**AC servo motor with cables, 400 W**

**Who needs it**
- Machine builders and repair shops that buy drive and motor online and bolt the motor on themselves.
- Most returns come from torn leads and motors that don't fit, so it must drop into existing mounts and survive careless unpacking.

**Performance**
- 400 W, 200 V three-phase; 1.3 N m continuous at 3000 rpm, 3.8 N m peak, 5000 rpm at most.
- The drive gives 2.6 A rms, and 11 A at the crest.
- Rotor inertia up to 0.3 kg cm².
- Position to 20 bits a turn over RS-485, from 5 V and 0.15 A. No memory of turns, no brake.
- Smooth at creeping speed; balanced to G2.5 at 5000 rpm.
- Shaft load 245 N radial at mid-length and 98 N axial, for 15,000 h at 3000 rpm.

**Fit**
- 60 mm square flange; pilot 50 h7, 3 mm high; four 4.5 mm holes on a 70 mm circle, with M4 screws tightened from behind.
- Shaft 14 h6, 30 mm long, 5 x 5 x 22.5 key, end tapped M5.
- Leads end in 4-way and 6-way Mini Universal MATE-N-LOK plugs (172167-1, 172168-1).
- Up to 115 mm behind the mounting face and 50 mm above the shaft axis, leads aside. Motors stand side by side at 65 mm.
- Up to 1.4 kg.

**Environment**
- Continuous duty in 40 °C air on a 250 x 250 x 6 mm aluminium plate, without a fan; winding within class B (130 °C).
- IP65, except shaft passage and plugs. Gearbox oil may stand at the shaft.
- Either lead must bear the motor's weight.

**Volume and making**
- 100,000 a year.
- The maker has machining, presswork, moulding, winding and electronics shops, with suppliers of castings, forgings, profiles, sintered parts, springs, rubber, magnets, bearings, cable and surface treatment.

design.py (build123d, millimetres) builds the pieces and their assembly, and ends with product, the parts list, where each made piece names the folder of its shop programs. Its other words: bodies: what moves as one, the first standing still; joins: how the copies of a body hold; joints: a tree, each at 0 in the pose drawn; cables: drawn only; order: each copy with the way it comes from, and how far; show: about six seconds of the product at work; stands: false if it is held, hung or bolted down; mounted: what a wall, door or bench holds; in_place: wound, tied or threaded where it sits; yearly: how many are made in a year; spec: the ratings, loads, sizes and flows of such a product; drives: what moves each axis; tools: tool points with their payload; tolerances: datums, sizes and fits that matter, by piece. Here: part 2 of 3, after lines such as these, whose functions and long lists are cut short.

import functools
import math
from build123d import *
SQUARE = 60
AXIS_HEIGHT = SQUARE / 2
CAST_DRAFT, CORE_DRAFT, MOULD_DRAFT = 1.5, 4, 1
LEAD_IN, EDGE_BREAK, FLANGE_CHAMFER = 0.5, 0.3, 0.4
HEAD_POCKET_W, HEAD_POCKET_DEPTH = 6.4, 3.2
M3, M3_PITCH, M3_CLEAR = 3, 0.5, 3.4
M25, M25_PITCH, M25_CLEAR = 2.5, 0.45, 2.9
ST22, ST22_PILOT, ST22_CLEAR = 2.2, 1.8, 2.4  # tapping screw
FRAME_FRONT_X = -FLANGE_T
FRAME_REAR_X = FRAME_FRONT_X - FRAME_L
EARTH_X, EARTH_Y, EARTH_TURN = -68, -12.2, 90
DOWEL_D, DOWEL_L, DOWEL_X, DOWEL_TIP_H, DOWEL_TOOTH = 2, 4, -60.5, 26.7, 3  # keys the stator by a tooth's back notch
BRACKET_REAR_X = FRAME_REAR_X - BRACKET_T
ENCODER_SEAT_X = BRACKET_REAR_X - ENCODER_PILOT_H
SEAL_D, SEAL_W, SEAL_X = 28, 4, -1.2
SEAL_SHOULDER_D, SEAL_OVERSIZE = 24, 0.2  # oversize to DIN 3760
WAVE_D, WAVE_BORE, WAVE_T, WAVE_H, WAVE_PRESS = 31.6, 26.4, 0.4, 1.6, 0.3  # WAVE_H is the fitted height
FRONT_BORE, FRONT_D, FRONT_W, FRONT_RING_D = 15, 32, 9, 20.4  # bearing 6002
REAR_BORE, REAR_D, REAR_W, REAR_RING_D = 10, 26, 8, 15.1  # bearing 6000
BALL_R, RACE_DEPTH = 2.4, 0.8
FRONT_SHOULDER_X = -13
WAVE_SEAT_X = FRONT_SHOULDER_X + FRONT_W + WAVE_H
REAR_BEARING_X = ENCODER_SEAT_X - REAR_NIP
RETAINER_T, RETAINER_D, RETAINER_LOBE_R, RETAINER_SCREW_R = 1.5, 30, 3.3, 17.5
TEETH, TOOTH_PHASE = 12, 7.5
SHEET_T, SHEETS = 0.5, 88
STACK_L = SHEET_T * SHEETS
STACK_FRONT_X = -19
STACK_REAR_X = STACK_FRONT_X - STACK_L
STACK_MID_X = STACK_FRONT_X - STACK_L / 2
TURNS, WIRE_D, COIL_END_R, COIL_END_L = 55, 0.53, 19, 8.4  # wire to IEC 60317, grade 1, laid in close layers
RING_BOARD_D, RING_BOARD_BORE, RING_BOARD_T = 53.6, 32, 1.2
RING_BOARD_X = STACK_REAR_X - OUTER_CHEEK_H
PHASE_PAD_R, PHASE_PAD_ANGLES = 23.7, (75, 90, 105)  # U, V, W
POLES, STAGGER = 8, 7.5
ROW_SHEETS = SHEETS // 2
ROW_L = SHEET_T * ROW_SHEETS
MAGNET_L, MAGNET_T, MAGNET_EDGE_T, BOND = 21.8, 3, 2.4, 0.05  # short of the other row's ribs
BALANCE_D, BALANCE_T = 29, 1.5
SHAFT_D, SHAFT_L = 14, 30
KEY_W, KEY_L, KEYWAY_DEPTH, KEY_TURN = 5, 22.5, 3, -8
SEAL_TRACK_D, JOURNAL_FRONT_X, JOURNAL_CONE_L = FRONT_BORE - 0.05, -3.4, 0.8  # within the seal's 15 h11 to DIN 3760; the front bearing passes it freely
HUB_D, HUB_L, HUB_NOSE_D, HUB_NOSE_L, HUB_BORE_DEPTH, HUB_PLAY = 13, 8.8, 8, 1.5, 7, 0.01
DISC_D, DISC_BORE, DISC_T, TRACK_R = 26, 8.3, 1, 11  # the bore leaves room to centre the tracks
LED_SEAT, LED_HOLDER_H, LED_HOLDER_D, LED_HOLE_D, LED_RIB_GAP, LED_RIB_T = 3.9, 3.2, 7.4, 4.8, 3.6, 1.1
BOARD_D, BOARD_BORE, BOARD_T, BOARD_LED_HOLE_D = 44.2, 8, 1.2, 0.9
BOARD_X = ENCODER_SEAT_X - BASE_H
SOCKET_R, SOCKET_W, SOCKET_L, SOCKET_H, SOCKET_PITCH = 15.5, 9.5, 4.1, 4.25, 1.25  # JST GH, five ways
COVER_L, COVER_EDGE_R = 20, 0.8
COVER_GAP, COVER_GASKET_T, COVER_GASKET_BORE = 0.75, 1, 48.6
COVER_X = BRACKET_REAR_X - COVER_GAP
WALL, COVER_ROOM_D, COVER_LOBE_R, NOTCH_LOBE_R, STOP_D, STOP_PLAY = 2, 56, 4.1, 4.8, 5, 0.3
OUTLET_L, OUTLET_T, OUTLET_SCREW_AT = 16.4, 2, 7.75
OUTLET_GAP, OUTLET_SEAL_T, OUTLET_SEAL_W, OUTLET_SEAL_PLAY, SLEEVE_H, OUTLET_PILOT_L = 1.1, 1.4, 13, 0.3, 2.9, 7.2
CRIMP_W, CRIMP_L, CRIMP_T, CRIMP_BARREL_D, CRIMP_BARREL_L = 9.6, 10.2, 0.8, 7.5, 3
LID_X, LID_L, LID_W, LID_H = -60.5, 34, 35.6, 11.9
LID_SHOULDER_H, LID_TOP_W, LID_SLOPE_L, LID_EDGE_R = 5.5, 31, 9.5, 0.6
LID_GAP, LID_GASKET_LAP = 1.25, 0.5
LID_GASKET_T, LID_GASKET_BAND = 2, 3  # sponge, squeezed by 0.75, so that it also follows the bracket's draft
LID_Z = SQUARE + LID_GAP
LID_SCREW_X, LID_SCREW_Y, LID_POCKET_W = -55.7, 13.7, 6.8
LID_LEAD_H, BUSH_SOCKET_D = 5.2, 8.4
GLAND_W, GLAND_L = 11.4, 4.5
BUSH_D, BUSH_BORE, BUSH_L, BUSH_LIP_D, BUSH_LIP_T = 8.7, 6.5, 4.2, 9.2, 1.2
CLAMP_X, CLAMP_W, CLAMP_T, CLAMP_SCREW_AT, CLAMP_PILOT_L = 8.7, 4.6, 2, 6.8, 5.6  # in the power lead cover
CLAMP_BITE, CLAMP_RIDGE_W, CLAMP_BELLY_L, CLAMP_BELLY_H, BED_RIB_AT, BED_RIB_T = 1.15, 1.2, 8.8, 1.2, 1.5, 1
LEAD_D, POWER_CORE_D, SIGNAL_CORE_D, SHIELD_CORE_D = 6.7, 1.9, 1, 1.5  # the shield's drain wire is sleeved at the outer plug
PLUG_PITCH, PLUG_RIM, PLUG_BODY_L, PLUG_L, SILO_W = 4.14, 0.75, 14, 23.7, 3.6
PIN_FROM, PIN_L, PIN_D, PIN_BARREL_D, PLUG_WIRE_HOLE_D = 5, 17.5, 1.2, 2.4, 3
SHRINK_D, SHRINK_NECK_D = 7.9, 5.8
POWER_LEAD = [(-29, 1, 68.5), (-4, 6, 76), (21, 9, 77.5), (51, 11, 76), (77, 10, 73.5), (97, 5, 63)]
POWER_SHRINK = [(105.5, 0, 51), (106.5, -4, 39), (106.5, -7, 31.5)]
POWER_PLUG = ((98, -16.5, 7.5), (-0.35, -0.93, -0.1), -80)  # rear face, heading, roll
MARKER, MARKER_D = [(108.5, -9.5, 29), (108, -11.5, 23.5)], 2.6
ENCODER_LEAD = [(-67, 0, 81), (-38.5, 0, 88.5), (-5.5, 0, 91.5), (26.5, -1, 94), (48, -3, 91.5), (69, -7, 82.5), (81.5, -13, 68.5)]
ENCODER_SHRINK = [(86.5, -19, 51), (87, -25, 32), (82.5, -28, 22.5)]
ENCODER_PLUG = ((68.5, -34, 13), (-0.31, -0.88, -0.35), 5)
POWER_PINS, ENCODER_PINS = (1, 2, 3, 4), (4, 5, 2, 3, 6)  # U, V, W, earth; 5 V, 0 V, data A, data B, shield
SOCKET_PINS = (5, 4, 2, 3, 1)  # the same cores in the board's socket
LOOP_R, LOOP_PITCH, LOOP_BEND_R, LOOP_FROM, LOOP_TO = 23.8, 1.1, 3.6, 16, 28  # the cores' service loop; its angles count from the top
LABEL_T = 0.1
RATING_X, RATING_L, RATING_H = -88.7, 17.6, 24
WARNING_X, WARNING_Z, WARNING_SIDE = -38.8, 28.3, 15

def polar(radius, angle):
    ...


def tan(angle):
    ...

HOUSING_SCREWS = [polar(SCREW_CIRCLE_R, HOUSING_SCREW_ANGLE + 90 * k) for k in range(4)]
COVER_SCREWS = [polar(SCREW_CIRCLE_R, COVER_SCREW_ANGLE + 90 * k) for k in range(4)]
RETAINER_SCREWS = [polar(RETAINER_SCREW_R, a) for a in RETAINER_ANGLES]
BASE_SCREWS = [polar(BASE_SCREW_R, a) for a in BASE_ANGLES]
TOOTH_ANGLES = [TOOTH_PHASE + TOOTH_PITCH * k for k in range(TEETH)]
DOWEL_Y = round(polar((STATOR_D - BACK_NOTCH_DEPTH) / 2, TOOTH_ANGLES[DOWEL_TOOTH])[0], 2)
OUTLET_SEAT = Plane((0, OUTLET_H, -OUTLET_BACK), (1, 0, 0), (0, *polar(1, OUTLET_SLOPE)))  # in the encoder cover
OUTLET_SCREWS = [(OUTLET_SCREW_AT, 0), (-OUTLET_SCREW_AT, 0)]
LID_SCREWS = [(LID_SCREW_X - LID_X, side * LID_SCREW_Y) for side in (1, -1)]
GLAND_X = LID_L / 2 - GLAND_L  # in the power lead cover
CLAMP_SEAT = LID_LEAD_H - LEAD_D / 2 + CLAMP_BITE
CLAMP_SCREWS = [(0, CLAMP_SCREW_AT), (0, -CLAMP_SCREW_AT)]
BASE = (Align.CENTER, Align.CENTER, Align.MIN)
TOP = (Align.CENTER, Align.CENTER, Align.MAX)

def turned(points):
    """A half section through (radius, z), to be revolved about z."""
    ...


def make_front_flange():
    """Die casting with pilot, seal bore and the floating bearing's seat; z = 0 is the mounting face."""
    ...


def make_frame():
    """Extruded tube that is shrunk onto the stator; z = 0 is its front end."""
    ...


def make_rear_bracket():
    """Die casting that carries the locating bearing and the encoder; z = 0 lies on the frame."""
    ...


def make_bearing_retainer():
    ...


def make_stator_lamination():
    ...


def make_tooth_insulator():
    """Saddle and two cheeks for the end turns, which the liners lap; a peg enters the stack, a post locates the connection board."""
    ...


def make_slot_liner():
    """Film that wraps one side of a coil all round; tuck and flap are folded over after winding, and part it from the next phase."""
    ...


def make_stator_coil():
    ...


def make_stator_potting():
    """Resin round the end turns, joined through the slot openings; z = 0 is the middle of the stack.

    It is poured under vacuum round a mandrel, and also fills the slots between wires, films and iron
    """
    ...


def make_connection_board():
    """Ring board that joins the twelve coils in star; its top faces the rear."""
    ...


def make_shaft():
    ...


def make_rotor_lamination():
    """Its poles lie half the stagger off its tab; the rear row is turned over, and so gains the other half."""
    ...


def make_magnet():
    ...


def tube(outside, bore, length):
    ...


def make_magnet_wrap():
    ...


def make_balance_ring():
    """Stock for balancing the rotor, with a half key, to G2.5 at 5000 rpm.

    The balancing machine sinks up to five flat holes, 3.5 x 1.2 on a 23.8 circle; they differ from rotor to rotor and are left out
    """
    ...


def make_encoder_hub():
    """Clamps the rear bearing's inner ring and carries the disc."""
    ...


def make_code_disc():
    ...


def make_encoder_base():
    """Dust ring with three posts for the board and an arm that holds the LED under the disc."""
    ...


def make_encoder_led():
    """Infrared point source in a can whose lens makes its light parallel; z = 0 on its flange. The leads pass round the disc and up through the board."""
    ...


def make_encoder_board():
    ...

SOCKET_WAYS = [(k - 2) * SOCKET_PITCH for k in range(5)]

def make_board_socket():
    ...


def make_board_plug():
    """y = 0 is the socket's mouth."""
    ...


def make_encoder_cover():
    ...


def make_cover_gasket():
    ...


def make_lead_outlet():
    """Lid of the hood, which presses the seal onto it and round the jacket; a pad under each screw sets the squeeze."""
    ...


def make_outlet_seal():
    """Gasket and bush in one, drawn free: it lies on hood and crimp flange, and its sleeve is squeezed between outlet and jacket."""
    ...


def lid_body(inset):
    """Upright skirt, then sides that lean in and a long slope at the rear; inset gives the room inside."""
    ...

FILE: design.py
def lid_room():
    """The room for the wires, less the screw pockets' walls, the gland for the lead, and the clamp's bosses and bed."""
    with BuildPart() as room:
        add(lid_body(WALL))
        with BuildSketch():
            for x, y in LID_SCREWS:
                SlotCenterPoint((x, 1.5 * y), (x, y), LID_POCKET_W + 1.5 * WALL)
            with Locations((GLAND_X, 0)):
                RectangleRounded(LID_L, GLAND_W, WALL / 2, align=(Align.MIN, Align.CENTER))
        extrude(amount=LID_H, taper=-MOULD_DRAFT, mode=Mode.SUBTRACT)
        with BuildSketch(Plane((CLAMP_X, 0, LID_LEAD_H + LEAD_D / 2))), GridLocations(2 * BED_RIB_AT, 0, 2, 1):
            Rectangle(BED_RIB_T, 2 * CLAMP_SCREW_AT)
        extrude(amount=WALL, taper=-MOULD_DRAFT, mode=Mode.SUBTRACT)
        with BuildSketch(Plane((CLAMP_X, 0, CLAMP_SEAT))):  # a web ties each boss to the pocket beside it
            for boss, (x, y) in zip(CLAMP_SCREWS, LID_SCREWS):
                SlotCenterPoint((Vector(boss) + Vector(x - CLAMP_X, y)) / 2, boss, 1.5 * WALL)
            with Locations(*CLAMP_SCREWS):
                Circle(CLAMP_W / 2)
        extrude(amount=LID_H, taper=-MOULD_DRAFT, mode=Mode.SUBTRACT)
        with BuildSketch(Plane((CLAMP_X, 0, CLAMP_SEAT))), Locations(*CLAMP_SCREWS):
            Circle(ST22_PILOT / 2)
        extrude(amount=CLAMP_PILOT_L, taper=0.6 * MOULD_DRAFT)
    return room.part


def lid_screw_holes():
    with BuildPart() as holes:
        with BuildSketch(Plane.XY.offset(-LID_GAP)), Locations(*LID_SCREWS):
            Circle(M3_CLEAR / 2)
        extrude(amount=LID_GAP + LID_SHOULDER_H, taper=0.6 * MOULD_DRAFT)
    return holes.part


def lid_lead_hole():
    """The bush's socket, through the gland."""
    with BuildPart() as hole:
        with BuildSketch(Plane.YZ.offset(GLAND_X - EDGE_BREAK)), Locations((0, LID_LEAD_H)):
            Circle(BUSH_SOCKET_D / 2)
        extrude(amount=GLAND_L + EDGE_BREAK, taper=-0.6 * MOULD_DRAFT)
    return hole.part


def make_power_lead_cover():
    """Moulded lid over the phase wires and the earth screw; z = 0 is its rim, x points to the shaft's tip."""
    with BuildPart() as lid:
        add(lid_body(0))
        add(lid_room(), mode=Mode.SUBTRACT)
        with BuildSketch(Plane.XY.offset(LID_SHOULDER_H)):
            for x, y in LID_SCREWS:
                SlotCenterPoint((x, 1.5 * y), (x, y), LID_POCKET_W)
        extrude(amount=LID_H, taper=-MOULD_DRAFT, mode=Mode.SUBTRACT)
        with Locations(*LID_SCREWS):  # stops that set the gasket's squeeze
            Cylinder(STOP_D / 2, LID_GAP, align=TOP)
        add(lid_screw_holes(), mode=Mode.SUBTRACT)
        add(lid_lead_hole(), mode=Mode.SUBTRACT)
    return lid.part


def lid_gasket_outlines():
    """Outside and window; the window stops short of the gland and of both screws."""
    long, wide = LID_L + 2 * LID_GASKET_LAP, LID_W + 2 * LID_GASKET_LAP
    with BuildSketch() as outside:
        RectangleRounded(long, wide, 1)
    with BuildSketch() as window:
        rear = LID_GASKET_BAND - long / 2
        with Locations(((rear + GLAND_X) / 2, 0)):
            Rectangle(GLAND_X - rear, wide - 2 * LID_GASKET_BAND)
        for x, y in LID_SCREWS:
            with Locations((x, y)):
                Circle((STOP_D + STOP_PLAY) / 2 + LID_GASKET_BAND, mode=Mode.SUBTRACT)
            with Locations((x + LID_L / 2, y)):
                Rectangle(LID_L, STOP_D + LID_GASKET_BAND, mode=Mode.SUBTRACT)
        fillet(window.vertices(), 0.8)
    return outside.sketch, window.sketch


def make_power_cover_gasket():
    outside, window = lid_gasket_outlines()
    with BuildPart() as gasket:
        extrude(outside, LID_GASKET_T)
        extrude(window, LID_GASKET_T, mode=Mode.SUBTRACT)
        with Locations(*LID_SCREWS):
            Hole((STOP_D + STOP_PLAY) / 2)
    return gasket.part


def make_power_lead_bush():
    """Rubber grommet, drawn free; between socket and jacket its wall is squeezed by a fifth. Its lip lies between gland and clamp."""
    with BuildPart() as bush:
        Cylinder(BUSH_LIP_D / 2, BUSH_LIP_T, align=TOP)
        chamfer(bush.edges().group_by(Axis.Z)[0], LEAD_IN)
        Cylinder(BUSH_D / 2, BUSH_L, align=BASE)
        Hole(BUSH_BORE / 2)
    return bush.part


def make_lead_clamp():
    """Saddle whose ridge presses the power lead's jacket in between two ribs of the cover, against pull, push and twist; z = 0 lies on the screws' heads."""
    with BuildPart() as clamp:
        with BuildSketch():
            SlotCenterToCenter(2 * CLAMP_SCREW_AT, CLAMP_W, rotation=90)
        extrude(amount=CLAMP_T, taper=MOULD_DRAFT)
        with BuildSketch():
            Rectangle(CLAMP_W, CLAMP_BELLY_L)
        extrude(amount=-CLAMP_BELLY_H, taper=10 * MOULD_DRAFT)
        with BuildSketch(Plane.XY.offset(CLAMP_T - CLAMP_BITE)), GridLocations(CLAMP_W + CLAMP_RIDGE_W, 0, 2, 1):
            Rectangle(CLAMP_W, LEAD_D)
        extrude(amount=CLAMP_BITE, taper=-10 * MOULD_DRAFT, mode=Mode.SUBTRACT)
        with Locations(*CLAMP_SCREWS):
            Hole(ST22_CLEAR / 2)
    return clamp.part


def make_rating_label():
    with BuildPart() as label:
        with BuildSketch():
            RectangleRounded(RATING_L, RATING_H, 0.5)
        extrude(amount=LABEL_T)
    return label.part


def warning_outline():
    with BuildSketch() as outline:
        RegularPolygon(WARNING_SIDE / math.sqrt(3), 3, rotation=90)
        fillet(outline.vertices(), 1)
    return outline.sketch


def make_heat_warning_label():
    with BuildPart() as label:
        extrude(warning_outline(), LABEL_T)
    return label.part


# ======================================================================== bought parts

def bearing_inner(bore, ring_d, width):
    with BuildPart() as ring:
        add(tube(ring_d, bore, width))
        chamfer(ring.edges().filter_by(GeomType.CIRCLE).group_by(SortBy.RADIUS)[0], EDGE_BREAK)
        with Locations((0, 0, width / 2)):  # raceway
            Torus(ring_d / 2 + BALL_R - RACE_DEPTH, BALL_R + 0.02, mode=Mode.SUBTRACT)
    return ring.part


def bearing_outer(outside, ring_d, width):
    """Outer ring with its balls and shields."""
    with BuildPart() as ring:
        add(tube(outside, ring_d + 0.5, width))
        chamfer(ring.edges().filter_by(GeomType.CIRCLE).group_by(SortBy.RADIUS)[-1], EDGE_BREAK)
        for z, align in ((0, BASE), (width, TOP)):
            with Locations((0, 0, z)):
                Cylinder(outside / 2 - 2.3, EDGE_BREAK, align=align, mode=Mode.SUBTRACT)
        with Locations((0, 0, width / 2)):
            Torus(ring_d / 2 + BALL_R - RACE_DEPTH, BALL_R)
    return ring.part


def make_front_bearing_inner():
    return bearing_inner(FRONT_BORE, FRONT_RING_D, FRONT_W)


def make_front_bearing_outer():
    return bearing_outer(FRONT_D, FRONT_RING_D, FRONT_W)


def make_rear_bearing_inner():
    return bearing_inner(REAR_BORE, REAR_RING_D, REAR_W)


def make_rear_bearing_outer():
    return bearing_outer(REAR_D, REAR_RING_D, REAR_W)


def make_wave_washer():
    """Three waves, 2.5 high when free; drawn a little into the outer ring that it presses with 50 N."""
    rise = (WAVE_H + WAVE_PRESS - WAVE_T) / 2
    rims = [Edge.make_spline([(*polar(d / 2, a), rise + polar(rise, 3 * a)[0]) for a in range(0, 360, 10)], periodic=True) for d in (WAVE_BORE, WAVE_D)]
    with BuildPart() as washer:
        extrude(Face.make_surface_from_curves(*rims), amount=WAVE_T, dir=(0, 0, 1))
    return washer.part


def make_oil_seal():
    """Its open side with the garter spring faces +z, toward the gearbox's oil."""
    r, room, w = SEAL_TRACK_D / 2, (SEAL_D + SEAL_OVERSIZE - SEAL_TRACK_D) / 2, SEAL_W
    ring = [(0.95, 0), (1, 0.1), (1, 0.9), (0.95, 1), (0.76, 1), (0.72, 0.95), (0.72, 0.28)]
    lip = [(0.3, 0.28), (0.25, 0.42), (0.3, 0.56), (0.3, 0.76), (0.36, 0.8), (0.36, 0.88), (0.3, 0.95), (0.23, 0.95), (0, 0.76), (0, 0.68), (0.2, 0.28), (0.22, 0)]
    with BuildPart() as seal:
        revolve(turned([(r + a * room, b * w) for a, b in ring] + [(r + a * w, b * w) for a, b in lip]), Axis.Z)
        with Locations((0, 0, 0.66 * w)):
            Torus(r + 0.36 * w, 0.09 * w)
    return seal.part


def make_key():
    with BuildPart() as key:
        Box(KEY_W, KEY_W, KEY_L, align=(Align.CENTER, Align.MIN, Align.MAX))
        chamfer(key.edges(), EDGE_BREAK)
    return key.part


def make_stator_dowel():
    with BuildPart() as dowel:
        Cylinder(DOWEL_D / 2, DOWEL_L, align=BASE)
        chamfer(dowel.edges().filter_by(GeomType.CIRCLE), 0.1 * DOWEL_D)
    return dowel.part


def make_cap_screw():
    """ISO 4762 M3 x 12."""
    with BuildPart() as screw:
        revolve(turned([(0, -12), (1.15, -12), (M3 / 2, -11.65), (M3 / 2, 0), (2.75, 0), (2.75, 2.7), (2.5, 3), (0, 3)]), Axis.Z)
        with BuildSketch(Plane.XY.offset(3)):
            RegularPolygon(1.25, 6, major_radius=False)
        extrude(amount=-1.65, mode=Mode.SUBTRACT)
    return screw.part


def pan_screw(size, length, head_d, head_h, point=0.12):
    """Pan head with a cross recess."""
    with BuildPart() as screw:
        revolve(turned([(0, -length), (max(0.5 - point, 0.1) * size, -length), (size / 2, point * size - length), (size / 2, 0), (head_d / 2, 0), (head_d / 2, head_h), (0, head_h)]), Axis.Z)
        fillet(screw.edges().group_by(Axis.Z)[-1], 0.55 * head_h)
        with BuildSketch(Plane.XY.offset(head_h)):
            for angle in (0, 90):
                Rectangle(0.52 * head_d, 0.13 * head_d, rotation=angle)
        extrude(amount=-0.55 * head_h, mode=Mode.SUBTRACT)
    return screw.part


def make_cover_screw():
    return pan_screw(M3, 25, 5.6, 2.4)


def make_lead_cover_screw():
    return pan_screw(M3, 10, 5.6, 2.4)


def make_retainer_screw():
    return pan_screw(M3, 6, 5.6, 2.4)


def make_earth_screw():
    return pan_screw(M3, 4, 5.6, 2.4)


def make_encoder_screw():
    return pan_screw(M25, 16, 5, 2.1)


def make_outlet_screw():
    return pan_screw(ST22, 9.5, 4.2, 1.8, point=0.8)


def make_clamp_screw():
    return pan_screw(ST22, 6.5, 4.2, 1.8, point=0.8)


LOCK_WASHER_T, LUG_T, LUG_BARREL_D, LUG_L = 0.8, 0.75, 3.3, 9


def make_lock_washer():
    with BuildPart() as washer:
        add(tube(6.2, 3.1, LOCK_WASHER_T))
        Box(6.2, 0.3, 2 * LOCK_WASHER_T, align=(Align.MIN, Align.CENTER, Align.CENTER), mode=Mode.SUBTRACT)
    return washer.part


def make_earth_terminal():
    with BuildPart() as terminal:
        with BuildSketch():
            Circle(2.85)
            Rectangle(LUG_L / 2 + 0.3, 2.8, align=(Align.MIN, Align.CENTER))
            Circle(1.6, mode=Mode.SUBTRACT)
        extrude(amount=LUG_T)
        with BuildSketch(Plane.YZ.offset(LUG_L)), Locations((0, LUG_BARREL_D / 2)):
            Circle(LUG_BARREL_D / 2)
            Circle(POWER_CORE_D / 2, mode=Mode.SUBTRACT)
        extrude(amount=-4.8)
    return terminal.part


def make_crimp_flange():
    """Its barrel is crimped on the encoder lead's jacket; the hood's rebate holds its plate against pull, push and twist."""
    with BuildPart() as flange:
        with BuildSketch():
            RectangleRounded(CRIMP_W, CRIMP_L, LEAD_IN)
        extrude(amount=-CRIMP_T)
        Cylinder(CRIMP_BARREL_D / 2, CRIMP_T + CRIMP_BARREL_L, align=TOP)
        Hole(LEAD_D / 2)
    return flange.part


def plug_ways(columns):
    return [((k - (columns - 1) / 2) * PLUG_PITCH, row * PLUG_PITCH / 2) for row in (1, -1) for k in range(columns)]


def plug(columns):
    """Body, a silo for each pin, two finger ribs and the latch on +y; z = 0 is the face where the wires enter."""
    wide, high = columns * PLUG_PITCH + 2 * PLUG_RIM, 2 * PLUG_PITCH + 2 * PLUG_RIM
    with BuildPart() as housing:
        with BuildSketch():
            RectangleRounded(wide, high, 0.5)
        extrude(amount=PLUG_BODY_L)
        with BuildSketch(Plane.XY.offset(PLUG_BODY_L)):
            with Locations(*plug_ways(columns)):
                RectangleRounded(SILO_W, SILO_W, 0.9)
            with Locations(plug_ways(columns)[0]):  # the square silo keys the plug
                Rectangle(SILO_W, SILO_W)
        extrude(amount=PLUG_L - PLUG_BODY_L)
        with BuildSketch(Plane.XZ):
            Polygon((-wide / 2 - 1.2, 0), (wide / 2 + 1.2, 0), (wide / 2 + 1.2, 2), (wide / 2 + 0.6, 3), (wide / 2 + 0.6, 9), (wide / 2, 10),
                    (-wide / 2, 10), (-wide / 2 - 0.6, 9), (-wide / 2 - 0.6, 3), (-wide / 2 - 1.2, 2), align=None)
        extrude(amount=1.6, both=True)
        with BuildSketch(Plane((0, high / 2, 0), (0, 1, 0), (1, 0, 0))):
            Polygon((2.4, 0.5), (3.8, 0.5), (3.8, 4), (3.2, 5), (3.2, 14), (1.8, 19.5), (0.6, 18), (0.6, 17), (1.9, 17), (1.9, 11.5), (-0.2, 11.5), (-0.2, 9.5), (1.9, 9.5), align=None)
        extrude(amount=2, both=True)
        with Locations(*plug_ways(columns)):
            Hole(PIN_BARREL_D / 2)
            Cylinder(PLUG_WIRE_HOLE_D / 2, PIN_FROM, align=BASE, mode=Mode.SUBTRACT)
    return housing.part


def make_power_plug():
    return plug(2)


def make_encoder_plug():
    return plug(3)


def make_plug_pin():
    with BuildPart() as pin:
        revolve(turned([(POWER_CORE_D / 2, 0), (PIN_BARREL_D / 2, 0), (PIN_BARREL_D / 2, 9), (PIN_D / 2, 10), (PIN_D / 2, PIN_L - 0.6), (0.2, PIN_L), (0, PIN_L), (0, 5), (POWER_CORE_D / 2, 5)]), Axis.Z)
    return pin.part


def shrink_sleeve(points):
    """Heat-shrink tube over the jacket's end and, necked down, over the cores; z runs along its first two points."""
    start, bend, end = [(sleeve_place(points).inverse() * Pos(p)).position for p in points]
    way = (end - bend).normalized()
    stations = [(start, bend, SHRINK_D, LEAD_D), (bend, bend, SHRINK_D, LEAD_D), (bend + way * 2.5, way, SHRINK_NECK_D + 0.4, SHRINK_NECK_D - 0.4), (end, way, SHRINK_NECK_D, SHRINK_NECK_D - 0.8)]
    with BuildPart() as sleeve:
        for mode in (Mode.ADD, Mode.SUBTRACT):
            for at, along, outside, bore in stations:
                with BuildSketch(Plane(at, Vector(0, 1, 0).cross(along), along)):
                    Circle((outside if mode == Mode.ADD else bore) / 2)
            loft(ruled=True, mode=mode)
    return sleeve.part


def make_wire_marker():
    return tube(MARKER_D, POWER_CORE_D, math.dist(*MARKER))


def make_power_lead_sleeve():
    return shrink_sleeve(POWER_SHRINK)


def make_encoder_lead_sleeve():
    return shrink_sleeve(ENCODER_SHRINK)


# ======================================================================== places

def on_axis(x, turn=0):
    """A piece's z along the shaft toward its tip, turned about it."""
    return Plane((x, 0, AXIS_HEIGHT), (0, 1, 0), (1, 0, 0)).location * Rot(0, 0, turn)


def pointing(at, way, roll=0):
    """A piece's z along that way, its y as nearly upward as it can be."""
    return Plane(at, Vector(0, 0, 1).cross(Vector(way)), way).location * Rot(0, 0, roll)


def sleeve_place(points):
    return pointing(points[0], Vector(points[1]) - Vector(points[0]))


REARWARD = Rot(0, 180, 0)
ON_BOARD = on_axis(BOARD_X - BOARD_T) * REARWARD
AT_OUTLET = on_axis(COVER_X) * OUTLET_SEAT.location
AT_LID = Pos(LID_X, 0, LID_Z)
AT_CLAMP = AT_LID * Pos(CLAMP_X, 0, CLAMP_SEAT - CLAMP_T)
AT_BUSH = pointing((LID_X + GLAND_X, 0, LID_Z + LID_LEAD_H), (1, 0, 0))
AT_EARTH = Location((EARTH_X, EARTH_Y, SQUARE), (0, 0, EARTH_TURN))
AT_POWER_PLUG, AT_ENCODER_PLUG = pointing(*POWER_PLUG), pointing(*ENCODER_PLUG)
POWER_JACKET_END, ENCODER_JACKET_END = CLAMP_X - GLAND_X - CLAMP_W / 2 - 1.5, -CRIMP_T - CRIMP_BARREL_L  # behind the gland and the outlet's seat
ROWS = [on_axis(STACK_MID_X, KEY_TURN), on_axis(STACK_MID_X, KEY_TURN) * REARWARD]  # each runs outward from the middle

if __name__ == "__main__":
    lamination, insulator, liner, coil = make_stator_lamination(), make_tooth_insulator(), make_slot_liner(), make_stator_coil()
    rotor_lamination, magnet, balance_ring = make_rotor_lamination(), make_magnet(), make_balance_ring()
    cap_screw, retainer_screw, cover_screw, encoder_screw = make_cap_screw(), make_retainer_screw(), make_cover_screw(), make_encoder_screw()
    lead_cover_screw, outlet_screw, clamp_screw, pin = make_lead_cover_screw(), make_outlet_screw(), make_clamp_screw(), make_plug_pin()
    both_ends = (Rot(), Rot(180, 0, 0))
    assembly = Compound(children=[
        on_axis(FRAME_FRONT_X) * make_frame(),  # Frame-1
        on_axis(0) * make_front_flange(),  # Front flange-1
        on_axis(FRAME_REAR_X) * make_rear_bracket(),  # Rear bracket-1
        *[on_axis(-HEAD_POCKET_DEPTH) * Pos(*at) * cap_screw for at in HOUSING_SCREWS],  # Flange screw
        *[on_axis(BRACKET_REAR_X) * Pos(*at) * REARWARD * cap_screw for at in HOUSING_SCREWS],  # Bracket screw
        *[on_axis(STACK_REAR_X + k * SHEET_T, a) * lamination for a in TOOTH_ANGLES for k in range(SHEETS)],  # Stator lamination
        *[on_axis(STACK_MID_X, a) * end * Pos(0, 0, STACK_L / 2) * insulator for a in TOOTH_ANGLES for end in both_ends],  # Tooth insulator
        *[on_axis(STACK_MID_X, a) * side * liner for a in TOOTH_ANGLES for side in both_ends],  # Slot liner
        *[on_axis(STACK_MID_X, a) * coil for a in TOOTH_ANGLES],  # Stator coil
        Pos(DOWEL_X, DOWEL_Y, AXIS_HEIGHT + DOWEL_TIP_H) * make_stator_dowel(),  # Stator dowel-1
        on_axis(STACK_MID_X, TOOTH_PHASE) * make_stator_potting(),  # Stator potting-1
        on_axis(RING_BOARD_X) * REARWARD * make_connection_board(),  # Connection board-1
        on_axis(0, KEY_TURN) * make_shaft(),  # Shaft-1
        on_axis(SHAFT_L, KEY_TURN) * Pos(0, SHAFT_D / 2 - KEYWAY_DEPTH) * make_key(),  # Key-1
        *[row * Pos(0, 0, k * SHEET_T) * rotor_lamination for row in ROWS for k in range(ROW_SHEETS)],  # Rotor lamination
        *[row * Location((0, 0, ROW_L), (0, 0, STAGGER / 2 + k * 360 / POLES)) * magnet for row in ROWS for k in range(POLES)],  # Rotor magnet
        on_axis(STACK_REAR_X) * make_magnet_wrap(),  # Magnet wrap-1
        *[on_axis(x, KEY_TURN) * balance_ring for x in (STACK_FRONT_X, STACK_REAR_X - BALANCE_T)],  # Balance ring
        on_axis(FRONT_SHOULDER_X) * make_front_bearing_inner(),  # Front bearing inner ring-1
        on_axis(FRONT_SHOULDER_X) * make_front_bearing_outer(),  # Front bearing outer ring-1
        on_axis(WAVE_SEAT_X - WAVE_H - WAVE_PRESS) * make_wave_washer(),  # Wave washer-1
        on_axis(SEAL_X) * make_oil_seal(),  # Oil seal-1
        on_axis(REAR_BEARING_X) * make_rear_bearing_inner(),  # Rear bearing inner ring-1
        on_axis(REAR_BEARING_X) * make_rear_bearing_outer(),  # Rear bearing outer ring-1
        on_axis(REAR_BEARING_X) * REARWARD * make_bearing_retainer(),  # Bearing retainer-1
        *[on_axis(REAR_BEARING_X - RETAINER_T) * Pos(*at) * REARWARD * retainer_screw for at in RETAINER_SCREWS],  # Retainer screw
        on_axis(REAR_BEARING_X) * REARWARD * make_encoder_hub(),  # Encoder hub-1
        on_axis(REAR_BEARING_X - HUB_L) * REARWARD * make_code_disc(),  # Encoder disc-1
        on_axis(REAR_BEARING_X - HUB_L - HUB_NOSE_L) * REARWARD * cap_screw,  # Hub screw, thread lock-1
        on_axis(ENCODER_SEAT_X) * REARWARD * make_encoder_base(),  # Encoder base-1
        on_axis(ENCODER_SEAT_X - LED_SEAT) * REARWARD * Pos(-TRACK_R, 0) * make_encoder_led(),  # Encoder LED-1
        on_axis(BOARD_X) * REARWARD * make_encoder_board(),  # Encoder board-1
        *[ON_BOARD * Pos(*at) * encoder_screw for at in BASE_SCREWS],  # Encoder screw
        ON_BOARD * Pos(0, SOCKET_R) * make_board_socket(),  # Board socket-1
        ON_BOARD * Pos(0, SOCKET_R + SOCKET_L / 2, SOCKET_H / 2) * make_board_plug(),  # Board plug-1
        on_axis(BRACKET_REAR_X - COVER_GASKET_T) * make_cover_gasket(),  # Cover gasket-1
        on_axis(COVER_X) * make_encoder_cover(),  # Encoder cover-1
        *[on_axis(COVER_X - COVER_L) * Pos(*at) * REARWARD * cover_screw for at in COVER_SCREWS],  # Cover screw
        AT_OUTLET * make_outlet_seal(),  # Outlet seal-1
        AT_OUTLET * Pos(0, 0, OUTLET_GAP) * make_lead_outlet(),  # Encoder lead outlet-1
        *[AT_OUTLET * Pos(*at, OUTLET_GAP + OUTLET_T) * outlet_screw for at in OUTLET_SCREWS],  # Outlet screw
        AT_OUTLET * make_crimp_flange(),  # Crimp flange-1
        Pos(LID_X, 0, SQUARE) * make_power_cover_gasket(),  # Power cover gasket-1
        AT_LID * make_power_lead_cover(),  # Power lead cover-1
        *[AT_LID * Pos(*at, LID_SHOULDER_H) * lead_cover_screw for at in LID_SCREWS],  # Lead cover screw
        AT_BUSH * make_power_lead_bush(),  # Power lead bush-1
        AT_CLAMP * make_lead_clamp(),  # Lead clamp-1
        *[AT_CLAMP * Pos(*at) * REARWARD * clamp_screw for at in CLAMP_SCREWS],  # Clamp screw
        AT_EARTH * make_earth_terminal(),  # Earth terminal-1
        AT_EARTH * Location((0, 0, LUG_T), (0, 0, 180)) * make_lock_washer(),  # Earth lock washer-1
        AT_EARTH * Pos(0, 0, LUG_T + LOCK_WASHER_T) * make_earth_screw(),  # Earth screw-1
        sleeve_place(POWER_SHRINK) * make_power_lead_sleeve(),  # Power lead sleeve-1
        sleeve_place(ENCODER_SHRINK) * make_encoder_lead_sleeve(),  # Encoder lead sleeve-1
        sleeve_place(MARKER) * make_wire_marker(),  # Wire marker-1
        AT_POWER_PLUG * make_power_plug(),  # Power plug-1
        AT_ENCODER_PLUG * make_encoder_plug(),  # Encoder plug-1
        *[AT_POWER_PLUG * Pos(*plug_ways(2)[n - 1], PIN_FROM) * pin for n in POWER_PINS],  # Plug pin
        *[AT_ENCODER_PLUG * Pos(*plug_ways(3)[n - 1], PIN_FROM) * pin for n in ENCODER_PINS],  # Plug pin
        Location((RATING_X, (COVER_X - RATING_X) * tan(MOULD_DRAFT) - SQUARE / 2, AXIS_HEIGHT), (90, -MOULD_DRAFT, 0)) * make_rating_label(),  # Rating label-1
        Location((WARNING_X, -SQUARE / 2, WARNING_Z), (90, 0, 0)) * make_heat_warning_label(),  # Heat warning label-1
    ])


# ======================================================================== wiring

def station(place, at=(0, 0, 0), way=(0, 0, 1)):
    """A point of a cable and its heading there, both given on a placed piece."""
    point = (place * Pos(*at)).position
    return point, (place * Pos(Vector(at) + Vector(way))).position - point


def cable(d, colour, *stations):
    """A bare point takes its heading from its neighbours."""
    points = [s[0] if len(s) == 2 else Vector(s) for s in stations]
    ways = [s[1] if len(s) == 2 else (points[k + 1] - points[k]).normalized() + (points[k] - points[k - 1]).normalized() for k, s in enumerate(stations)]
    return {"d": d, "finish": colour, "through": [["stator", [round(v, 2) for v in p], [round(v, 3) for v in w.normalized()]] for p, w in zip(points, ways)]}

def jacket(start, outlet, route, shrink):
    sleeve = sleeve_place(shrink)
    return cable(LEAD_D, "black rubber", start, outlet, *route, station(sleeve), station(sleeve, (0, 0, math.dist(*shrink[:2]))))


def tail(d, colour, shrink, lay_angle, plug_place, way, *via):
    """A core from the jacket's end, out of the sleeve, into its pin."""
    mouth, lies_at = pointing(shrink[2], Vector(shrink[2]) - Vector(shrink[1])), polar(LAY_R, lay_angle)
    return cable(d, colour, station(mouth, (*lies_at, 2.5 - math.dist(*shrink[1:]))), station(mouth, (*lies_at, 0)), *via, station(plug_place, (*way, 0)), station(plug_place, (*way, PIN_FROM + 3)))


PHASE_COLOURS = ("red plastic", "white plastic", "black plastic")
LAY_R, CORE_BEND_R = 1.4, 3.2 * POWER_CORE_D
POWER_LAY = [polar(LAY_R, 20 + 90 * k) for k in range(4)]  # U, V, W and earth in the jacket
MARKED = [station(sleeve_place(MARKER), (0, 0, z)) for z in (0, math.dist(*MARKER))]
SIGNAL_CORES = [(SIGNAL_CORE_D, "white plastic"), (SIGNAL_CORE_D, "black plastic"), (SIGNAL_CORE_D, "#9cc8ee plastic"), (SIGNAL_CORE_D, "#8a3c8c plastic"), (SHIELD_CORE_D, "black plastic")]
SIGNAL_LAY = [polar(LAY_R, angle) for angle in (72, 144, 288, 0, 216)]


def phase_wire(angle, colour, lies_at):
    """From its pad on the connection board, up through the frame's notch and the shortest way forward into the jacket."""
    y, rise = polar(PHASE_PAD_R, angle)
    foot, up = Vector(RING_BOARD_X - RING_BOARD_T - POWER_CORE_D / 2, y, SQUARE - 0.4), Vector(0, 0, 1)
    end = station(AT_BUSH, (*lies_at, POWER_JACKET_END))
    way = Vector(end[0].X - foot.X, 1.2 * (end[0].Y - foot.Y), 0).normalized()
    return cable(POWER_CORE_D, colour, (Vector(foot.X, y, AXIS_HEIGHT + rise - 1), up), (foot, up), (foot + (way + up) * CORE_BEND_R, way), end)


def earth_wire():
    """From its terminal in a loop under the phases, so that it is the last core to come taut."""
    barrel = [station(AT_EARTH, (x, 0, LUG_BARREL_D / 2), (1, 0, 0)) for x in (LUG_L - 3, LUG_L)]
    loop = station(AT_EARTH, (LUG_L + 3 * POWER_CORE_D, -5, LUG_BARREL_D / 2 + 1.5), (0.1, -1, 0.4))
    return cable(POWER_CORE_D, "#2fae4a plastic", *barrel, loop, station(AT_BUSH, (*POWER_LAY[3], POWER_JACKET_END)))


def signal_core(colour, pin, lies_at):
    """From the board plug sideways round the encoder base and back, then up into the jacket; this slack lets it be plugged in with the cover drawn back."""
    x, mouth, high = SOCKET_WAYS[-pin], SOCKET_R + SOCKET_L / 2, SOCKET_H / 2
    side, radius = math.copysign(1, x), LOOP_R + LOOP_PITCH * (SOCKET_WAYS[-1] - abs(x)) / SOCKET_PITCH
    loop = [(LOOP_FROM, high, (side, 0, 0)), (LOOP_TO, high, (side, 0, 0)), (LOOP_TO + math.degrees(LOOP_BEND_R / radius), high - LOOP_BEND_R, (0, 0, -1)),
            (LOOP_TO, high - 2 * LOOP_BEND_R, (-side, 0, 0)), (LOOP_FROM, high - 1.6 * LOOP_BEND_R, (-side, 0, 0.5))]
    return cable(SIGNAL_CORE_D, colour, *[station(ON_BOARD, (x, y, high), (0, 1, 0)) for y in (mouth, mouth + 2)],
                 *[station(ON_BOARD * Rot(0, 0, -side * angle), (0, radius, z), way) for angle, z, way in loop], station(AT_OUTLET, (-lies_at[0], lies_at[1], ENCODER_JACKET_END)))


cables = [
    jacket(station(AT_BUSH, (0, 0, POWER_JACKET_END)), station(AT_BUSH, (0, 0, GLAND_L)), POWER_LEAD, POWER_SHRINK),
    *[phase_wire(*wire) for wire in zip(PHASE_PAD_ANGLES, PHASE_COLOURS, POWER_LAY)],
    earth_wire(),
    *[tail(POWER_CORE_D, colour, POWER_SHRINK, lay, AT_POWER_PLUG, plug_ways(2)[n - 1], *(MARKED if n == 2 else []))
      for colour, lay, n in zip((*PHASE_COLOURS, "#2fae4a plastic"), (-100, -10, 80, 170), POWER_PINS)],
    jacket(station(AT_OUTLET, (0, 0, ENCODER_JACKET_END)), station(AT_OUTLET, (0, 0, OUTLET_GAP + OUTLET_T)), ENCODER_LEAD, ENCODER_SHRINK),
    *[signal_core(colour, pin, lay) for (_, colour), pin, lay in zip(SIGNAL_CORES, SOCKET_PINS, SIGNAL_LAY)],
    *[tail(d, colour, ENCODER_SHRINK, lay, AT_ENCODER_PLUG, plug_ways(3)[n - 1]) for (d, colour), lay, n in zip(SIGNAL_CORES, (190, 262, 118, 46, -26), ENCODER_PINS)],
]


# ======================================================================== product

def copies(piece, count, first=1):
    return [f"{piece}-{k}" for k in range(first, first + count)]


def put(what, way, travel, **words):
    return {"put": [what] if isinstance(what, str) else what, "from": [round(v, 4) for v in way], "travel": travel, **words}


def made(folder, material, finish, **words):
    return {"folder": folder, "material": material, "finish": finish, **words}


def bought(name, material, finish, grams, **words):
    return {"bought": name, "material": material, "finish": finish, "grams": grams, **words}


FRONT, REAR, ABOVE, BELOW, NEAR = (1, 0, 0), (-1, 0, 0), (0, 0, 1), (0, 0, -1), (0, -1, 0)
OFF_OUTLET = tuple(station(AT_OUTLET)[1])
STACKS = [copies("Stator lamination", SHEETS, 1 + SHEETS * t) for t in range(TEETH)]  # each from rear to front
CORES = [copies("Rotor lamination", ROW_SHEETS, 1 + ROW_SHEETS * r) for r in range(2)]
COILS, MAGNETS = copies("Stator coil", TEETH), copies("Rotor magnet", 2 * POLES)


def wound_tooth(t):
    """Stack, liners, insulators and coil of one tooth."""
    across = polar(1, TOOTH_ANGLES[t] + 90)
    return {"group": f"tooth {t + 1}", "steps": [
        {"put": STACKS[t][:1]}, *[put(sheet, FRONT, 2) for sheet in STACKS[t][1:]],
        put(f"Slot liner-{2 * t + 1}", (0, *across), 8), put(f"Slot liner-{2 * t + 2}", (0, -across[0], -across[1]), 8),
        put(f"Tooth insulator-{2 * t + 1}", FRONT, 5), put(f"Tooth insulator-{2 * t + 2}", REAR, 5),
        {"put": [COILS[t]], "in_place": "wound"}]}


def core_row(r, way):
    return {"group": f"core {r + 1}", "steps": [{"put": CORES[r][:1]}, *[put(sheet, way, 2) for sheet in CORES[r][1:]]]}


product = {
    "name": "AC servo motor 400 W, 60 mm flange",
    "yearly": 100000,
    "pieces": {
        "Frame": made("frame", "aluminium 6063-T6", "#d6d8da anodised aluminium"),
        "Front flange": made("front_flange", "aluminium A380", "aluminium"),
        "Rear bracket": made("rear_bracket", "aluminium A380", "aluminium"),
        "Bearing retainer": made("bearing_retainer", "steel DC01", "zinc steel"),
        "Stator lamination": made("stator_lamination", "electrical steel M400-50A", "steel"),
        "Tooth insulator": made("tooth_insulator", "PBT-GF30 V0", "#e8e2cc plastic"),
        "Slot liner": made("slot_liner", "PET", "white plastic", set=True),
        "Connection board": made("connection_board", "FR4", "green plastic"),
        "Shaft": made("shaft", "steel C45", "steel"),
        "Rotor lamination": made("rotor_lamination", "electrical steel M400-50A", "steel"),
        "Balance ring": made("balance_ring", "brass C260", "brass"),
        "Encoder hub": made("encoder_hub", "aluminium 6061-T6", "aluminium"),
        "Encoder base": made("encoder_base", "PPS-GF40", "black plastic"),
        "Encoder board": made("encoder_board", "FR4", "green plastic"),
        "Encoder cover": made("encoder_cover", "PBT-GF30 V0", "#26262a plastic"),
        "Cover gasket": made("cover_gasket", "rubber NBR", "black rubber"),
        "Encoder lead outlet": made("lead_outlet", "PBT-GF30 V0", "#26262a plastic"),
        "Outlet seal": made("outlet_seal", "rubber NBR", "black rubber"),
        "Power lead cover": made("power_lead_cover", "PBT-GF30 V0", "#26262a plastic"),
        "Power cover gasket": made("power_cover_gasket", "foam", "#e4e6e2 plastic"),  # closed-cell silicone sponge
        "Power lead bush": made("power_lead_bush", "rubber NBR", "black rubber"),
        "Lead clamp": made("lead_clamp", "PBT-GF30 V0", "#26262a plastic"),
        "Rating label": made("rating_label", "PET", "white plastic"),
        "Heat warning label": made("heat_warning_label", "PET", "#e6d21e plastic"),
        # Only wire, resin and glass sleeving are bought: the maker winds the coils, pours the potting and cures the wrap
        "Stator coil": bought(f"motor winding of enamelled copper wire {WIRE_D} mm, class F, {TURNS} turns, 2.6 A", "copper", "copper", 12.6),
        "Stator potting": bought("epoxy potting resin, class F", "epoxy", "#e4dfd2 plastic", 15),
        "Rotor magnet": bought(f"NdFeB arc magnet N48SH, crowned, {MAGNET_L} x 9.6 x {MAGNET_T}", "neodymium", "nickel", 4.2),
        "Magnet wrap": bought("glass-fibre banding sleeve 29.5 x 0.18", "glass fibre", "#cdb877 plastic", 1.3),
        "Key": bought("parallel key DIN6885 B 5 x 5 x 22.5, steel C45", "steel C45", "steel", 4.4),
        # Both bearings are ordered with C3 clearance (6002-2Z/C3, 6000-2Z/C3), since the press fits and the warm rotor close it.
        # Each bearing is one shielded unit; its balls, cage and shields count with the outer ring
        "Front bearing inner ring": {"bought": "BEARING 6002", "clearance": "C3"},
        "Front bearing outer ring": {"bought": "BEARING 6002", "clearance": "C3"},
        "Rear bearing inner ring": {"bought": "BEARING 6000", "clearance": "C3"},
        "Rear bearing outer ring": {"bought": "BEARING 6000", "clearance": "C3"},
        "Wave washer": bought("wave spring washer for bearing 6002, 31.6 x 26.4 x 0.4, free height 2.5, 50 N at 1.6", "spring steel", "bright steel", 0.75, flexible=True),
        "Oil seal": bought("rotary shaft seal 15 x 28 x 4, type A, nbr", "rubber", "black rubber", 3.5),
        "Encoder disc": bought(f"glass code disc {DISC_D} x {DISC_BORE} x {DISC_T}, chromium pattern, 1024 lines with nonius tracks", "glass", "clear", 1.2),
        "Encoder LED": bought("infrared point-source LED for encoders, TO-46 with collimating lens, 850 nm, 20 mA, formed leads", "steel", "nickel", 0.35),
        "Board socket": bought("JST SM05B-GHS-TB socket, 5 ways, 1 A", "nylon", "#efe9d8 plastic", 0.3),
        "Board plug": bought("JST GHR-05V-S plug, 5 ways, 1 A", "nylon", "#efe9d8 plastic", 0.2),
        "Power plug": bought("Mini Universal MATE-N-LOK plug 172167-1, 4 ways, 600 V 9 A", "nylon", "#eeeee0 plastic", 1.3),
        "Encoder plug": bought("Mini Universal MATE-N-LOK plug 172168-1, 6 ways", "nylon", "#eeeee0 plastic", 1.9),
        "Plug pin": bought("Mini Universal MATE-N-LOK crimp pin, tinned brass, 9 A", "brass", "tin", 0.15),
        "Power lead sleeve": bought("heat-shrink sleeve 9.5 mm, polyolefin", "polyolefin", "black rubber", 0.3),
        "Encoder lead sleeve": bought("heat-shrink sleeve 9.5 mm, polyolefin", "polyolefin", "black rubber", 0.4),
        "Wire marker": bought("wire marker sleeve 2.6 x 6", "pvc", "#e2b41e plastic", 0.03),
        "Crimp flange": bought(f"crimp flange {CRIMP_W} x {CRIMP_L} for cable of {LEAD_D}", "brass", "tin", 0.65),
        "Earth terminal": bought("crimp ring terminal M3, bare, 0.5-1.5 mm2", "copper, tinned", "tin", 0.42),
        "Earth lock washer": bought("spring lock washer M3, DIN 127 B, 3.1 x 6.2 x 0.8", "spring steel", "zinc steel", 0.14),
        "Earth screw": {"bought": "ISO7045 M3x4"},
        "Stator dowel": {"bought": "ISO2338 2x4"},
        "Retainer screw": {"bought": "ISO7045 M3x6"},
        "Flange screw": {"bought": "ISO4762 M3x12", "finish": "blackened steel"},
        "Bracket screw": {"bought": "ISO4762 M3x12", "finish": "blackened steel"},
        "Hub screw, thread lock": {"bought": "ISO4762 M3x12", "finish": "blackened steel"},
        "Encoder screw": {"bought": "ISO7045 M2.5x16"},
        "Cover screw": {"bought": "ISO7045 M3x25", "finish": "blackened steel"},
        "Lead cover screw": {"bought": "ISO7045 M3x10", "finish": "blackened steel"},
        "Outlet screw": {"bought": "TAPPING 2.2x9.5", "finish": "blackened steel"},
        "Clamp screw": {"bought": "TAPPING 2.2x6.5"},
    },
    "bodies": {
        "stator": ["Frame-1"],
        "rotor": ["Shaft-1", "Key-1", *CORES[0], *CORES[1], *MAGNETS, "Magnet wrap-1", *copies("Balance ring", 2), "Front bearing inner ring-1", "Rear bearing inner ring-1",
                  "Encoder hub-1", "Encoder disc-1", "Hub screw, thread lock-1"],
    },
    "joins": [
        *[[a, b, "glue"] for stack in STACKS + CORES for a, b in zip(stack, stack[1:])],  # bonding varnish on the sheet
        *[[stack[-1], "Stator potting-1", "glue"] for stack in STACKS],
        *[[copy, "Stator potting-1", "glue"] for copy in (*COILS, *copies("Tooth insulator", 2 * TEETH), "Frame-1", "Connection board-1")],
        *[[liner, COILS[k // 2], "glue"] for k, liner in enumerate(copies("Slot liner", 2 * TEETH))],
        *[[coil, "Connection board-1", "solder"] for coil in COILS],
        ["Stator dowel-1", "Frame-1", "press"],
        *[[copy, "Shaft-1", "press"] for copy in ("Front bearing inner ring-1", "Rear bearing inner ring-1", "Key-1")],
        *[[sheet, "Shaft-1", "glue"] for core in CORES for sheet in core],
        *[[magnet, f"Balance ring-{1 + k // POLES}", "glue"] for k, magnet in enumerate(MAGNETS)],
        *[[magnet, "Magnet wrap-1", "glue"] for magnet in MAGNETS],
        *[[ring, core[-1], "glue"] for ring, core in zip(copies("Balance ring", 2), CORES)],
        ["Oil seal-1", "Front flange-1", "press"],
        ["Encoder disc-1", "Encoder hub-1", "glue"],
        ["Encoder LED-1", "Encoder base-1", "glue"],
        ["Encoder LED-1", "Encoder board-1", "solder"],
        ["Board socket-1", "Encoder board-1", "solder"],
        ["Power lead bush-1", "Power lead cover-1", "snap"],
        ["Rating label-1", "Encoder cover-1", "glue"],
        ["Heat warning label-1", "Frame-1", "glue"],
        # The board plug latches in its socket, and each pin is crimped on its core and latches in the plug by two lances
        ["Board plug-1", "Board socket-1", "press"],
        *[[pin, "Power plug-1", "press"] for pin in copies("Plug pin", 4)],
        *[[pin, "Encoder plug-1", "press"] for pin in copies("Plug pin", 5, 5)],
    ],
    "joints": [{"name": "shaft", "type": "hinge", "on": "stator", "moves": "rotor", "at": [0, 0, AXIS_HEIGHT], "axis": [1, 0, 0]}],
    # 220 turns a phase (2.0 ohm cold) round teeth that carry 0.29 mWb give, hot, 1.3 N m at 2.6 A and 3.8 N m at 7.8 A. At rated load the copper
    # loses 57 W, and iron, seal and bearings 17 W: on its plate in air of 40 C the winding reaches about 125 C. The insulation system is class B, 130 C.
    "drives": [{"joint": "shaft", "by": ["Stator coil-1", "Rotor magnet-1"], "rated": 1.3, "peak": 3.8, "speed": 30000, "brake": False}],
    "tools": [{"on": "Shaft-1", "at": [SHAFT_L / 2, 0, AXIS_HEIGHT], "payload_kg": 25}],
    # Motor rail: the drive's inverter, 200 V three-phase, 2.6 A rms and 11 A at the crest. Power plug pins 1 to 3 (U red, V white, W black,
    #   0.75 mm2) reach the connection board, which joins four coils a phase in series and the phases in star.
    # Earth: power plug pin 4 (green, 0.75 mm2) to the ring terminal under its own screw in the frame.
    # Encoder rail: 5 V, 0.15 A from the drive. Encoder plug: white 5 V, black 0 V, light blue RS-485 A, violet RS-485 B, thick black shield,
    #   to the socket on the encoder board, which feeds the LED. There is no brake.
    # Fuses, overload protection and the stop circuit are in the drive and its cabinet.
    "cables": cables,
    # Screws in metal take thread lock and both end faces of the frame take liquid sealant; neither is drawn
    "order": [
        *[wound_tooth(t) for t in range(TEETH)],
        # The teeth are closed round an arbor and clamped; a comb on it holds the coils' ends upright for the board.
        {"group": "stator", "steps": [{"put": ["@tooth 1"]}, *[put(f"@tooth {t + 1}", REAR, 65) for t in range(1, TEETH)], put("Connection board-1", REAR, 5)]},
        core_row(0, FRONT), core_row(1, REAR),
        {"group": "flange", "steps": [{"put": ["Front flange-1"]}, put("Wave washer-1", REAR, 12)]},  # grease keeps the washer in its seat
        {"group": "rotor", "steps": [
            {"put": ["Shaft-1"]}, put("Balance ring-1", REAR, 72), put("@core 1", REAR, 70), put(MAGNETS[:POLES], REAR, 25),
            put("@core 2", REAR, 48), put(MAGNETS[POLES:], REAR, 25), put("Magnet wrap-1", REAR, 70), put("Balance ring-2", REAR, 25),  # the rotor is then balanced
            put(["Front bearing inner ring-1", "Front bearing outer ring-1"], FRONT, 45), put("@flange", FRONT, 45)]},
        {"group": "LED holder", "steps": [{"put": ["Encoder base-1"]}, put("Encoder LED-1", FRONT, 16)]},
        {"group": "board", "steps": [{"put": ["Encoder board-1"]}, put("Board socket-1", REAR, 4)]},
        {"group": "lid", "steps": [
            {"put": ["Power lead cover-1"]}, put("Power lead bush-1", FRONT, 8), put("Lead clamp-1", BELOW, 8), put(copies("Clamp screw", 2), BELOW, 10)]},
        {"group": "power plug", "steps": [{"put": ["Power plug-1"]}, put(copies("Plug pin", 4), -station(AT_POWER_PLUG)[1], PLUG_L)]},
        {"group": "encoder plug", "steps": [{"put": ["Encoder plug-1"]}, put(copies("Plug pin", 5, 5), -station(AT_ENCODER_PLUG)[1], PLUG_L)]},
        {"group": "housing", "steps": [
            {"put": ["Frame-1"]}, put("Stator dowel-1", ABOVE, 6),
            put("@stator", REAR, 65),  # into the heated frame, along the dowel and up to the shoulder
            {"put": ["Stator potting-1"], "in_place": "poured"}, put("Rear bracket-1", REAR, 8), put(copies("Bracket screw", 4), REAR, 14)]},
        # The shaft stands with its tip on the press's anvil, and the flange lies on a sprung ring round it, so that no force of the press passes through balls.
        {"put": ["@rotor"]},
        put("@housing", REAR, 85),  # on guides, along a centre that holds the shaft's rear end, so that the magnets never touch the teeth
        put(["Rear bearing inner ring-1", "Rear bearing outer ring-1"], REAR, 16),  # slides along that centre; pressed by its inner ring, up to the shaft's shoulder
        put("Bearing retainer-1", REAR, 8),
        put(copies("Retainer screw", 3), REAR, 8),
        put(copies("Flange screw", 4), FRONT, 16),  # they draw the flange home against the wave washer
        put("Oil seal-1", FRONT, 33),  # over a sleeve that covers the keyway
        put("Earth terminal-1", ABOVE, 5), put("Earth lock washer-1", ABOVE, 5), put("Earth screw-1", ABOVE, 8),
        put("Power cover gasket-1", ABOVE, 6),
        put("@lid", ABOVE, 10),
        put(copies("Lead cover screw", 2), ABOVE, 20),
        put("@LED holder", REAR, 10),
        put("Encoder hub-1", REAR, 14),
        put("Hub screw, thread lock-1", REAR, 14),
        put("Encoder disc-1", REAR, 6),  # its tracks are centred to 0.003 under a camera on the turning shaft; then its glue is cured by UV light
        put("@board", REAR, 5),
        put(copies("Encoder screw", 3), REAR, 18),  # tightened, and the LED soldered, once the board is shifted to the best signals
        put("Board plug-1", ABOVE, 10),  # the shaft is then driven, and the board stores the disc's angle to phase U's back EMF
        put("Cover gasket-1", REAR, 20),
        put("Encoder cover-1", REAR, 20),
        put(copies("Cover screw", 4), REAR, 27),
